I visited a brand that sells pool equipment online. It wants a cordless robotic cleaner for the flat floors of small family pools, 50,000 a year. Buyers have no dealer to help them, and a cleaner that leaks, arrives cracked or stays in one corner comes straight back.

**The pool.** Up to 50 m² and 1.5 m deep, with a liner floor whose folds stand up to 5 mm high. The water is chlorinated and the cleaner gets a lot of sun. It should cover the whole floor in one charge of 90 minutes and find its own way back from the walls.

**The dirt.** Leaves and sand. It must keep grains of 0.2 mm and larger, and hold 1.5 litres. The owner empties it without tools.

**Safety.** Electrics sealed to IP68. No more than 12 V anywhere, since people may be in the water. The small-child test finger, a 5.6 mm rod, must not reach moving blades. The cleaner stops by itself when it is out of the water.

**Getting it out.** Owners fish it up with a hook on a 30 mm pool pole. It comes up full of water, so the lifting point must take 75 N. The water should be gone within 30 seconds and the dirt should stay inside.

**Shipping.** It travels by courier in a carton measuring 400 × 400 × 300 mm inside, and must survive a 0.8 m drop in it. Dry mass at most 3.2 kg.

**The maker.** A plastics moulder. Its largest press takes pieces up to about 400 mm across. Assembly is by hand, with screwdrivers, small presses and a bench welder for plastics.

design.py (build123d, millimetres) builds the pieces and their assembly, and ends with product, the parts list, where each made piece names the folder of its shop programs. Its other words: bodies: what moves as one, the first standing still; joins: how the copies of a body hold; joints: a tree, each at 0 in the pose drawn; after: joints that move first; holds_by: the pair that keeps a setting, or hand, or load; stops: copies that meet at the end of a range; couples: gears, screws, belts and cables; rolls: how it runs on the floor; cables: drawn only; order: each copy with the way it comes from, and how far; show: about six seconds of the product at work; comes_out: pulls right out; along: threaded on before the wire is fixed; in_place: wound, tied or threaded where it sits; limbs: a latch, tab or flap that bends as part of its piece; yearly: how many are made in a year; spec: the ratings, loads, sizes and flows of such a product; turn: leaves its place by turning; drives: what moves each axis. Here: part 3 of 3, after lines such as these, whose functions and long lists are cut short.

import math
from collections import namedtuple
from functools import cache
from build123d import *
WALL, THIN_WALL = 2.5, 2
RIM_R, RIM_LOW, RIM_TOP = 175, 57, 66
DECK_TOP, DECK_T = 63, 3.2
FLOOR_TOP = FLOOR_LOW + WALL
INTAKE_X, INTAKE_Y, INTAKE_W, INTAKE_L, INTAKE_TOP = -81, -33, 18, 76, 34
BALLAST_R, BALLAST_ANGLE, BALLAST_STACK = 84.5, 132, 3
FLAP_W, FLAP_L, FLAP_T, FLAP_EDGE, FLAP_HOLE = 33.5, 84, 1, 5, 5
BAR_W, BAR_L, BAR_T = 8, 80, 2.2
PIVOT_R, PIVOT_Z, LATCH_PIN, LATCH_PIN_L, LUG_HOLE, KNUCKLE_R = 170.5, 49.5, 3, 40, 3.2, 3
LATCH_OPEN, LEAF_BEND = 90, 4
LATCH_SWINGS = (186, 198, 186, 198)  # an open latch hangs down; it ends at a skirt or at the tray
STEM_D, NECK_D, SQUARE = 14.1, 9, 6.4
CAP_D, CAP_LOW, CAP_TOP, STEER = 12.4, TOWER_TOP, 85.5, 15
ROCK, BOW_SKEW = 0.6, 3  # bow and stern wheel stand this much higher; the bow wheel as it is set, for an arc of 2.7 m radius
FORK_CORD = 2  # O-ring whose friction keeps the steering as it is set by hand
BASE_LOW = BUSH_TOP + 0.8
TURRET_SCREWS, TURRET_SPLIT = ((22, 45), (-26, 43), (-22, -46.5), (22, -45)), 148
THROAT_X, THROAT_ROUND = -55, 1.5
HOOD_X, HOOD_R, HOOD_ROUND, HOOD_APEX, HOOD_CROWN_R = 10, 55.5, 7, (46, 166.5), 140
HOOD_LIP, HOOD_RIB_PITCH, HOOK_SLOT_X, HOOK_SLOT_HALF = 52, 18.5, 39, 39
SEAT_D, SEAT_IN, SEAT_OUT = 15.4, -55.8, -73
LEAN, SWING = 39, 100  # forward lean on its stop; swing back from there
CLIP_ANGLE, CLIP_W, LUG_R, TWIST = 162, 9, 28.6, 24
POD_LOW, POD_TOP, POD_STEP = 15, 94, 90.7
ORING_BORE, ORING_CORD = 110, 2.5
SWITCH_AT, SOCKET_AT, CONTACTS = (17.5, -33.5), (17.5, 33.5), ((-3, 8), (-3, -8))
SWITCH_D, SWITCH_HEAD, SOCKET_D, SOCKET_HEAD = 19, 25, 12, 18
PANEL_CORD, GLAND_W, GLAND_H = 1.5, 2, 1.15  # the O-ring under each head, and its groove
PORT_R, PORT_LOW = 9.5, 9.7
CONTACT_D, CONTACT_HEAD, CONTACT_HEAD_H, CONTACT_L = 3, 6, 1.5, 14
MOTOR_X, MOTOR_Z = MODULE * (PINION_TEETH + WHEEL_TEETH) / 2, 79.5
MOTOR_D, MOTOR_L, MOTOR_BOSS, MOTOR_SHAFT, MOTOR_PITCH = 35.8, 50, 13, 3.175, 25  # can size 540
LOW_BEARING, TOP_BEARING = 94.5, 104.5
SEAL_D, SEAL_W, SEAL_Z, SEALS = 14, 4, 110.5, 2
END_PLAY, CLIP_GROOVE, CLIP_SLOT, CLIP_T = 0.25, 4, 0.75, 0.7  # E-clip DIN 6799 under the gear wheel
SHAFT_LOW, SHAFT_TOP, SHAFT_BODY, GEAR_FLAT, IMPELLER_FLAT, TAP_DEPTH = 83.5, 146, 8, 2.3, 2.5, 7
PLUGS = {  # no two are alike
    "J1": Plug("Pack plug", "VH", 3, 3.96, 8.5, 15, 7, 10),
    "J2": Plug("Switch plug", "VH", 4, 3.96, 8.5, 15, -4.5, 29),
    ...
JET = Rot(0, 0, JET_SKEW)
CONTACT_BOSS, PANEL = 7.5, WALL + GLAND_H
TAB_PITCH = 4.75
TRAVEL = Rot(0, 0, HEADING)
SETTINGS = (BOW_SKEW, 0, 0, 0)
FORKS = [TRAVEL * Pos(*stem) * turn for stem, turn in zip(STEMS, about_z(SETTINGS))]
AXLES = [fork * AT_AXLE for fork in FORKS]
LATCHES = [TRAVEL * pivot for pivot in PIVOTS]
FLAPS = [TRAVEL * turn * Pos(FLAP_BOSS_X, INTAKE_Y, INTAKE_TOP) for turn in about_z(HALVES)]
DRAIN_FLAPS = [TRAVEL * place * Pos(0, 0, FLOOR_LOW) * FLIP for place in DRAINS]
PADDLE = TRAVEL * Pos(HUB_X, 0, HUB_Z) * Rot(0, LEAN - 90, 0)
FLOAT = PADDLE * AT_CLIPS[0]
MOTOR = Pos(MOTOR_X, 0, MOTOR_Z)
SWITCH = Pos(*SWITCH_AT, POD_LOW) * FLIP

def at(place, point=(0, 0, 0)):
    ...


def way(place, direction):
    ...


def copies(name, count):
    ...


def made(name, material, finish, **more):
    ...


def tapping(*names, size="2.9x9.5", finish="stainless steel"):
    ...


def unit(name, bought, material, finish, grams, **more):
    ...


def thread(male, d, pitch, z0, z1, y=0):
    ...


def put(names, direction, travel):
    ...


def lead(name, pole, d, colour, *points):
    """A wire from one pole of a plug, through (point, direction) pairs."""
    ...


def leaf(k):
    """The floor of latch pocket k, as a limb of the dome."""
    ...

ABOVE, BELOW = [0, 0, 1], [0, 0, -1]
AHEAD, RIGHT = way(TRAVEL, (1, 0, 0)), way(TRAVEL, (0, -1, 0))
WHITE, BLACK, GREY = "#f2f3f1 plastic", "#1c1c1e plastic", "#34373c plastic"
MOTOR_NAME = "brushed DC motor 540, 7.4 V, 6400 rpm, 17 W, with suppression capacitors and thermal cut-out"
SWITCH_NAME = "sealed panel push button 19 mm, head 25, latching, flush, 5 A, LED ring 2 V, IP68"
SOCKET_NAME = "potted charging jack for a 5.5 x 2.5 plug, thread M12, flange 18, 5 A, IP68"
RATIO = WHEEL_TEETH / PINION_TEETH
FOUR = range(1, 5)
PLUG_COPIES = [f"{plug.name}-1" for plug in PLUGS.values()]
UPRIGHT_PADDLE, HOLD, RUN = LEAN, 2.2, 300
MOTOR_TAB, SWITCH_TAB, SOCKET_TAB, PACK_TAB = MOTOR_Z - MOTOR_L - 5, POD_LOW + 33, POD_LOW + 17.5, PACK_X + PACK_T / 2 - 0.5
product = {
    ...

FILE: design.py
    "pieces": {
        **made("Tray", "ASA", WHITE), **made("Skirt", "ASA", WHITE), **made("Flap", "rubber EPDM", "black rubber"), **made("Flap bar", "ASA", WHITE),
        **made("Drain sieve", "PP", GREY), **made("Drain mesh", "fabric", "white fabric"),
        **made("Ballast", "mild steel S235", "zinc steel"), **made("Ballast lid", "ASA", WHITE), **made("Latch", "acetal (POM)", GREY),
        **made("Fork", "acetal (POM)", BLACK), **made("Fork cap", "acetal (POM)", BLACK), **made("Wheel", "PP", BLACK), **made("Wheel pin", "acetal (POM)", BLACK),
        **made("Screen frame", "PP", GREY), **made("Screen mesh", "fabric", "white fabric"),  # woven polyester with openings of 180 micron, drawn as a sheet
        **made("Dome", "PC", "#0a5c96 clear plastic"), **made("Post", "acetal (POM)", WHITE), **made("Turret bush", "acetal (POM)", WHITE),
        **made("Turret base", "ASA", WHITE), **made("Turret cap", "ASA", WHITE),
        **made("Paddle", "ASA", WHITE), **made("Float cup", "ASA", WHITE), **made("Float lid", "ASA", WHITE),
        **made("Pod shell", "PC-ABS", GREY), **made("Pod cover", "PC-ABS", GREY), **made("Gear plate", "PBT-GF30", BLACK),
        **made("Pinion", "sintered steel", "steel"), **made("Gear wheel", "acetal (POM)", WHITE), **made("Impeller", "PP-GF30", BLACK),
        **made("Impeller shaft", "stainless steel 316", "stainless steel", threads=[thread(False, 3, 0.5, SHAFT_TOP, SHAFT_TOP - TAP_DEPTH)]),  # carburised at low temperature after grinding
        **made("Water contact", "stainless steel 316", "stainless steel"), **made("Port cap", "silicone", "black rubber"), **made("Pack pad", "foam", "black foam"),
        **made("Board", "FR4", "green"),
        **tapping("Skirt screw", "Brush screw", "Flap screw", "Turret screw", "Board screw"), **tapping("Fork screw", finish="blackened steel"),
        **tapping("Drain screw", "Post screw", "Pod screw", "Plate screw", size="2.9x13"), **tapping("Hanger screw", size="3.5x13"),
        "Motor screw": {"bought": "ISO7045 M3x6"},  # with a locking patch
        "Impeller screw": {"bought": "ISO7045 M3x8", "material": "stainless steel 316", "finish": "stainless steel"},  # with a locking patch
        "Paddle clip": {"bought": "DIN6799 7", "material": "stainless steel 316", "finish": "stainless steel"},
        "Pod O-ring": {"bought": f"ORING {ORING_BORE}x{ORING_CORD}", "material": "rubber EPDM", "finish": "black rubber"},
        "Fork ring": {"bought": f"ORING {NECK_D}x{FORK_CORD}", "material": "rubber EPDM", "finish": "black rubber"},
        "Switch seal": {"bought": f"ORING {SWITCH_D}x{PANEL_CORD}", "material": "rubber EPDM", "finish": "black rubber"},
        "Socket seal": {"bought": f"ORING {SOCKET_D}x{PANEL_CORD}", "material": "rubber EPDM", "finish": "black rubber"},
        "Gear clip": {"bought": f"DIN6799 {CLIP_GROOVE}"},
        "Bearing inner ring": {"bought": "BEARING 686"},
        "Bearing outer ring": {"bought": "BEARING 686"},
        **unit("Screen seal", "V-ring VL 120, EPDM", "rubber EPDM", "black rubber", 15),
        **unit("Brush", "nylon strip brush 88 x 17, soft 0.1 bristles, with a screw-on back", "PA6", BLACK, 2.1),
        **unit("Latch pin", "centre-grooved pin DIN 1475, 3 x 40, A4, blackened", "stainless steel 316", "blackened steel", 2.2),
        **unit("Shaft seal", "rotary shaft seal 8 x 14 x 4, type A, FKM, stainless spring", "rubber FKM", "black rubber", 1),
        **unit("Slinger", "flat rubber washer 7.5 x 18 x 1.5, EPDM", "rubber EPDM", "black rubber", 0.4),  # it flings grit off the upper seal
        **unit("Contact potting", "two-part potting resin, polyurethane", "resin", BLACK, 1.7),
        **unit("Motor", MOTOR_NAME, "steel", "zinc steel", 158, threads=[thread(False, 3, 0.5, 0, -4, y) for y in (-MOTOR_PITCH / 2, MOTOR_PITCH / 2)]),
        **unit("Motor shaft", MOTOR_NAME, "steel", "steel", 1),
        **unit("Battery pack", "lithium-ion battery pack 2S2P 18650, 7.4 V 5.2 Ah, with protection board, balancer and thermistor", "PVC", "#2f62b8 plastic", 195),
        **unit("Switch", SWITCH_NAME, "stainless steel 316", "stainless steel", 21.6, threads=[thread(True, SWITCH_D, 1, 0, -16)]),
        **unit("Switch button", SWITCH_NAME, "stainless steel 316", "stainless steel", 3.6),
        **unit("Switch nut", SWITCH_NAME, "brass", "nickel", 4.2, threads=[thread(False, SWITCH_D, 1, -PANEL, -PANEL - 3)]),
        **unit("Charging socket", SOCKET_NAME, "PA6-GF30", BLACK, 2.6, threads=[thread(True, SOCKET_D, 1, 0, -14)]),
        **unit("Socket nut", SOCKET_NAME, "brass", "nickel", 2.1, threads=[thread(False, SOCKET_D, 1, -PANEL, -PANEL - 4.3)]),
        **{plug.name: {"bought": f"connector JST {plug.series}, {plug.poles} poles, header and plug", "material": "PA6", "finish": WHITE, "grams": round(0.12 * plug.poles * plug.pitch, 1)}
           for plug in PLUGS.values()},
    },
    "bodies": {
        "frame": ["Tray-1"],
        "turret": ["Turret base-1", "Turret cap-1", *copies("Turret screw", 4)],
        "paddle": ["Paddle-1", "Paddle clip-1", "Float cup-1", "Float lid-1"],
        "impeller": ["Impeller-1", "Impeller screw-1", "Impeller shaft-1", "Gear wheel-1", "Gear clip-1", "Slinger-1", *copies("Bearing inner ring", 2)],
        "rotor": ["Motor shaft-1", "Pinion-1"],
        "button": ["Switch button-1"],
        "port cap": ["Port cap-1"],
        **{f"fork {k}": [f"Fork-{k}", f"Fork ring-{k}", f"Fork cap-{k}", f"Fork screw-{k}", f"Wheel pin-{k}"] for k in FOUR},
        **{f"wheel {k}": [f"Wheel-{k}"] for k in FOUR},
        **{f"latch {k}": [f"Latch-{k}", f"Latch pin-{k}"] for k in FOUR},
    },
    "joins": [
        *[[f"Wheel pin-{k}", f"Fork-{k}", "snap"] for k in FOUR],
        *[[f"Latch pin-{k}", f"Latch-{k}", "press"] for k in FOUR],
        ["Turret base-1", "Turret bush-1", "snap"], ["Turret bush-1", "Dome-1", "snap"],
        ["Screen mesh-1", "Screen frame-1", "overmould"], *[[f"Drain mesh-{k}", f"Drain sieve-{k}", "overmould"] for k in (1, 2)],
        *[[name, "Tray-1", "weld"] for name in copies("Ballast lid", 2)],
        ["Screen seal-1", "Pod shell-1", "press"], ["Slinger-1", "Impeller shaft-1", "press"],  # both are stretched on
        *[[name, "Battery pack-1", "glue"] for name in copies("Pack pad", 2)],  # self-adhesive
        ["Float lid-1", "Float cup-1", "weld"],
        ["Float cup-1", "Paddle-1", "snap"],  # a bayonet that clicks on to two ridges
        ["Pinion-1", "Motor shaft-1", "press"],
        *[[name, "Pod cover-1", "press"] for name in copies("Shaft seal", SEALS)],  # the rubber case is 0.25 oversize as sold
        *[[name, "Pod cover-1", "press"] for name in copies("Bearing outer ring", 2)],  # push fits; shoulders shut both bearings in
        *[[name, "Impeller shaft-1", "press"] for name in copies("Bearing inner ring", 2)],  # the journal is ground to j5
        *[[name, "Pod shell-1", "overmould"] for name in copies("Water contact", 2)], ["Contact potting-1", "Pod shell-1", "glue"],
        *[[name, "Board-1", "solder"] for name in PLUG_COPIES],  # only the header is soldered
    ],
    "joints": [
        {"name": "impeller", "type": "hinge", "on": "frame", "moves": "impeller", "at": [0, 0, TOP_BEARING], "axis": ABOVE},
        {"name": "rotor", "type": "hinge", "on": "frame", "moves": "rotor", "at": at(MOTOR), "axis": ABOVE},
        {"name": "turret", "type": "hinge", "on": "frame", "moves": "turret", "at": [0, 0, BASE_LOW], "axis": ABOVE, "holds_by": "load"},  # the swirl holds its finger against a post
        {"name": "paddle", "type": "hinge", "on": "turret", "moves": "paddle", "at": at(PADDLE, (0, SEAT_OUT, 0)), "axis": RIGHT, "range": [0, SWING], "holds_by": "load"},
        {"name": "button", "type": "slide", "on": "frame", "moves": "button", "at": at(SWITCH, (0, 0, 2)), "axis": ABOVE, "range": [0, 2.5], "holds_by": ["Switch button-1", "Switch-1"]},
        {"name": "port cap", "type": "slide", "on": "frame", "moves": "port cap", "at": [*SOCKET_AT, PORT_LOW], "axis": BELOW, "range": [0, 6], "comes_out": True,
         "holds_by": ["Port cap-1", "Pod shell-1"]},
        *[{"name": f"steer {k}", "type": "hinge", "on": "frame", "moves": f"fork {k}", "at": at(FORKS[k - 1], (0, 0, DECK_TOP)), "axis": ABOVE,
           "range": [end - SETTINGS[k - 1] for end in (-STEER, STEER)], "holds_by": [f"Fork ring-{k}", "Tray-1"]} for k in FOUR],
        *[{"name": f"wheel {k}", "type": "hinge", "on": f"fork {k}", "moves": f"wheel {k}", "at": at(AXLES[k - 1]), "axis": way(AXLES[k - 1], BELOW)} for k in FOUR],
        *[{"name": f"latch {k}", "type": "hinge", "on": "frame", "moves": f"latch {k}", "at": at(LATCHES[k - 1]), "axis": way(LATCHES[k - 1], BELOW), "range": [0, LATCH_SWINGS[k - 1]],
           "after": {f"leaf {k}": LEAF_BEND}, "holds_by": [f"Latch-{k}", f"leaf {k}"]} for k in FOUR],
    ],
    "limbs": [
        *[leaf(k) for k in FOUR],
        *[{"name": f"flap {k}", "of": f"Flap-{k}", "box": [[BAR_W / 2 + 1.5, -FLAP_L, -1], [FLAP_W, FLAP_L, 2]],
           "at": at(place, (BAR_W / 2 + 1.5, 0, FLAP_T / 2)), "axis": way(place, (0, -1, 0)), "range": [0, 50 if place in FLAPS else 35]} for k, place in enumerate(FLAPS + DRAIN_FLAPS, 1)],
    ],
    "stops": [
        *[{"joint": "paddle", "at": end, "between": ["Paddle-1", "Turret cap-1"]} for end in (0, SWING)],
        *[{"joint": f"steer {k}", "at": end - SETTINGS[k - 1], "between": [f"Fork cap-{k}", "Tray-1"]} for k in FOUR for end in (-STEER, STEER)],
    ],
    "couples": [{"follows": "rotor", "drive": "impeller", "ratio": -RATIO, "between": ["Pinion-1", "Gear wheel-1"]}],
    # The motor gives 0.022 N m at 4900 rpm and 2.3 A: 0.073 N m at 1230 rpm on the shaft, of which the seals take 0.01, for 75 litres a minute and 2 N of thrust.
    "drives": [{"joint": "impeller", "by": ["Motor-1", "Motor shaft-1"], "rated": 0.073, "peak": 0.25, "speed": 7400}],
    "rolls": {"along": AHEAD, "wheels": [[f"wheel {k}", f"Wheel-{k}"] for k in FOUR]},
    # Rails: pack 7.4 V, 2.3 A running, behind a slow 3.5 A fuse, which a stall's 7.9 A blows, and the 5 A switch; 5 V, 20 mA, from the board's regulator;
    # charger 8.4 V, 1.5 A, through an ideal diode that drops 0.05 V as the current ends; the charger's own lamp shows the end of charge.
    # J1 pack; J2 switch, in the live core, and its lamp, which the controller drives; J3 motor, driven by transistor Q1 over a shunt; J4 charging socket;
    # J5 water contacts, to the controller's input. There is no brake, encoder or stop button.
    # All is plugged from above in the open shell. Only the motor's leads go to the drive; their loop lets it be held beside the shell.
    # The leads of J5 end in crimped sockets on the contacts' shanks
    "cables": [
        lead("J1", 1, 1.8, "red", ((-12, -5, 66), [-0.3, 1, 0.3]), ((PACK_TAB, 1, 68), [-1, 0, 0])),
        lead("J1", 3, 1.8, "black", ((-16, -5, 61), [0, 1, 0.3]), ((PACK_TAB, 1, 63), [-1, 0, 0])),
        lead("J2", 1, 1.8, "red", ((9, -30.5, 61), [1, -0.3, 0]), ((SWITCH_AT[0] - TAB_PITCH, SWITCH_AT[1], SWITCH_TAB), BELOW)),
        lead("J2", 2, 1.8, "red", ((9, -31, 65), [1, -0.3, 0]), ((*SWITCH_AT, SWITCH_TAB), BELOW)),
        lead("J2", 3, 1.8, "blue", ((7, -26, 68), [1, 0, 0]), ((SWITCH_AT[0], SWITCH_AT[1] + TAB_PITCH, SWITCH_TAB), BELOW)),
        lead("J2", 4, 1.8, "black", ((5, -37, 66), [1, -0.3, 0]), ((SWITCH_AT[0], SWITCH_AT[1] - TAB_PITCH, SWITCH_TAB), BELOW)),
        lead("J3", 1, 1.8, "red", ((4, 6, 67), [0, 1, 0]), ((24, 22, 67), [1, 0, 0]), ((43, 17, 48), BELOW), ((38, 12, MOTOR_TAB), [-1, 0, 0]), ((MOTOR_X, 11.8, MOTOR_TAB), [-1, 0, 0])),
        lead("J3", 2, 1.8, "black", ((0, 7, 71), [0, 1, 0]), ((24, 25, 71), [1, 0, 0]), ((47, 14, 48), BELOW), ((45, -3, MOTOR_TAB + 2), [-0.3, -1, -0.3]), ((MOTOR_X, -11.8, MOTOR_TAB), [-1, 0, 0])),
        lead("J4", 1, 1.3, "red", ((10, 36, 55), [1, -0.3, 0]), ((*SOCKET_AT, SOCKET_TAB), BELOW)),
        lead("J4", 2, 1.3, "black", ((9, 38.5, 58), [1, 0, 0]), ((SOCKET_AT[0], SOCKET_AT[1] + 4, SOCKET_TAB), BELOW)),
        lead("J5", 1, 1, "yellow", ((-4, 27, 52), [1, -0.3, 0]), ((10, 21, 40), BELOW), ((4, 13, 33), [-1, -1, 0]), ((*CONTACTS[0], POD_LOW + CONTACT_L), [-1, -1, -2])),
        lead("J5", 2, 1, "black", ((-4, 29, 55), [1, -0.3, 0]), ((12, 22, 40), BELOW), ((5, 5, 32), [-0.3, -1, 0]), ((*CONTACTS[1], POD_LOW + CONTACT_L), [-1, -1, -1])),
    ],
    "order": [
        {"group": "motor", "steps": [{"put": ["Motor-1", "Motor shaft-1"]}, put("Pinion-1", ABOVE, 10)]},
        {"group": "plate", "steps": [{"put": ["Gear plate-1"]}, put("@motor", BELOW, 25), put(copies("Motor screw", 2), ABOVE, 10)]},
        {"group": "board", "steps": [{"put": ["Board-1"]}, put(PLUG_COPIES, ABOVE, 10)]},
        # each bearing is pressed on by its inner ring, with the anvil on the shaft's impeller end; the lower one's sleeve bears on both rings
        {"group": "shaft", "steps": [{"put": ["Impeller shaft-1"]}, put(["Bearing inner ring-2", "Bearing outer ring-2"], BELOW, 30)]},

        {"group": "drive", "steps": [
            {"put": ["Pod cover-1"]}, put("@shaft", ABOVE, 40), put(["Bearing inner ring-1", "Bearing outer ring-1"], BELOW, 20),
            *[put(name, ABOVE, 40) for name in copies("Shaft seal", SEALS)], put("Slinger-1", ABOVE, 30),
            put("Gear wheel-1", BELOW, 15), put("Gear clip-1", [0, -1, 0], 65), put("@plate", BELOW, 20), put(copies("Plate screw", 4), BELOW, 20)]},
        {"group": "pack", "steps": [{"put": ["Battery pack-1"]}, put("Pack pad-1", BELOW, 10), put("Pack pad-2", ABOVE, 10)]},
        {"group": "pod", "steps": [
            {"put": ["Pod shell-1"]}, put(copies("Water contact", 2), BELOW, 15),  # they stand in the shell's mould
            {"put": ["Contact potting-1"], "in_place": "poured"},
            put("Switch seal-1", BELOW, 10), put(["Switch-1", "Switch button-1"], BELOW, 45), put("Switch nut-1", ABOVE, 80),
            put("Socket seal-1", BELOW, 10), put("Charging socket-1", BELOW, 25), put("Socket nut-1", ABOVE, 80), put("Port cap-1", BELOW, 8),
            put("@board", ABOVE, 60), put(copies("Board screw", 3), ABOVE, 60), put("@pack", ABOVE, 80), put("Pod O-ring-1", ABOVE, 8),
            put("@drive", ABOVE, 75), put(copies("Pod screw", 6), ABOVE, 15), put("Impeller-1", ABOVE, 25), put("Impeller screw-1", ABOVE, 10), put("Screen seal-1", BELOW, 65)]},
        {"group": "float", "steps": [{"put": ["Float cup-1"]}, put("Float lid-1", way(PADDLE, BELOW), 5)]},
        {"group": "paddle", "steps": [{"put": ["Paddle-1"]}, {**put("@float", way(PADDLE, ABOVE), 12), "turn": {"at": at(FLOAT), "axis": way(PADDLE, ABOVE), "angle": TWIST}}]},
        {"group": "turret", "steps": [
            {"put": ["Turret cap-1"]}, put("@paddle", RIGHT, 30), put("Paddle clip-1", BELOW, 25), put("Turret base-1", BELOW, 25), put(copies("Turret screw", 4), BELOW, 35),
            put("Turret bush-1", BELOW, 25)]},
        {"group": "top", "steps": [
            {"put": ["Dome-1"]}, put(copies("Post", 2), ABOVE, 10), put(copies("Post screw", 2), BELOW, 20), put("@pod", BELOW, 90), put(copies("Hanger screw", 4), BELOW, 20),
            put("@turret", ABOVE, 50)]},
        {"group": "screen", "steps": [{"put": ["Screen mesh-1"]}, put("Screen frame-1", ABOVE, 10)]},  # the mesh lies in the frame's mould
        *[{"group": f"sieve {k}", "steps": [{"put": [f"Drain mesh-{k}"]}, put(f"Drain sieve-{k}", ABOVE, 10)]} for k in (1, 2)],
        *[{"group": f"castor {k}", "steps": [{"put": [f"Fork-{k}"]}, put(f"Fork ring-{k}", ABOVE, 10), put(f"Wheel-{k}", BELOW, 45), put(f"Wheel pin-{k}", way(AXLES[k - 1], ABOVE), 40)]} for k in FOUR],
        {"put": ["Tray-1"]}, *[put([f"Ballast-{2 * k + 1}", f"Ballast-{2 * k + 2}"], ABOVE, 50) for k in range(BALLAST_STACK)], put(copies("Ballast lid", 2), ABOVE, 30),
        put(copies("Brush", 4), BELOW, 8), put(copies("Brush screw", 8), BELOW, 12), put(copies("Skirt", 2), BELOW, 30), put(copies("Skirt screw", 4), BELOW, 12),
        put(copies("Flap", 2), ABOVE, 40), put(copies("Flap bar", 2), ABOVE, 40), put(copies("Flap screw", 4), ABOVE, 40),
        put("@sieve 1", ABOVE, 50), put("@sieve 2", ABOVE, 50), put(["Flap-3", "Flap-4"], BELOW, 8), put(["Flap bar-3", "Flap bar-4"], BELOW, 8), put(copies("Drain screw", 4), BELOW, 15),
        *[put(f"@castor {k}", BELOW, 70) for k in FOUR], put(copies("Fork cap", 4), ABOVE, 15), put(copies("Fork screw", 4), ABOVE, 20),
        put("@screen", ABOVE, 40), put("@top", ABOVE, 90),
        *[{**put(f"Latch-{k}", BELOW, 15), "turn": {"at": at(LATCHES[k - 1]), "axis": way(LATCHES[k - 1], BELOW), "angle": LATCH_OPEN}} for k in FOUR],
        *[put(f"Latch pin-{k}", way(LATCHES[k - 1], ABOVE), LATCH_PIN_L) for k in FOUR],
    ],
    "show": [
        {"move": {"button": 2.5, "paddle": UPRIGHT_PADDLE}, "seconds": 0.6},
        {"move": {"impeller": 360, "flap 1": 40, "flap 2": 40, "paddle": SWING}, "seconds": 0.6},
        {"move": {"impeller": 1440, "turret": HOLD, "roll": RUN}, "seconds": 1.5},
        {"move": {"impeller": 1800, "paddle": UPRIGHT_PADDLE}, "seconds": 0.6},
        {"move": {"impeller": 1980, "turret": HOLD + 25}, "seconds": 0.3},
        {"move": {"impeller": 2520, "turret": HOLD + 180, "paddle": SWING}, "seconds": 0.8},
        {"move": {"impeller": 3600, "roll": 0}, "seconds": 1.5},
        {"move": {"button": 0, "flap 1": 0, "flap 2": 0, "flap 3": 30, "flap 4": 30, "steer 1": STEER - BOW_SKEW}, "seconds": 0.7},
    ],
    "spec": {"size": [2 * RIM_R, 2 * RIM_R, None], "grams": 2800, "volts": 7.4, "watts": 17, "ip": 68, "run_hours": 1.5,
             "loads": [{"on": "Turret cap-1", "newtons": 75, "way": ABOVE, "at": at(TRAVEL * JET, (HOOD_LIP + 2, 0, HOOD_APEX[1] - THIN_WALL))}],  # on the pole's hook, before it has drained
             "flows": [{"of": "water", "in": at(TRAVEL, (INTAKE_X, INTAKE_Y, FLOOR_TOP)), "out": at(TRAVEL * JET, (THROAT_X - 5, 0, TURRET_SPLIT)), "open": {"flap 1": 40, "flap 2": 40}}]},
}
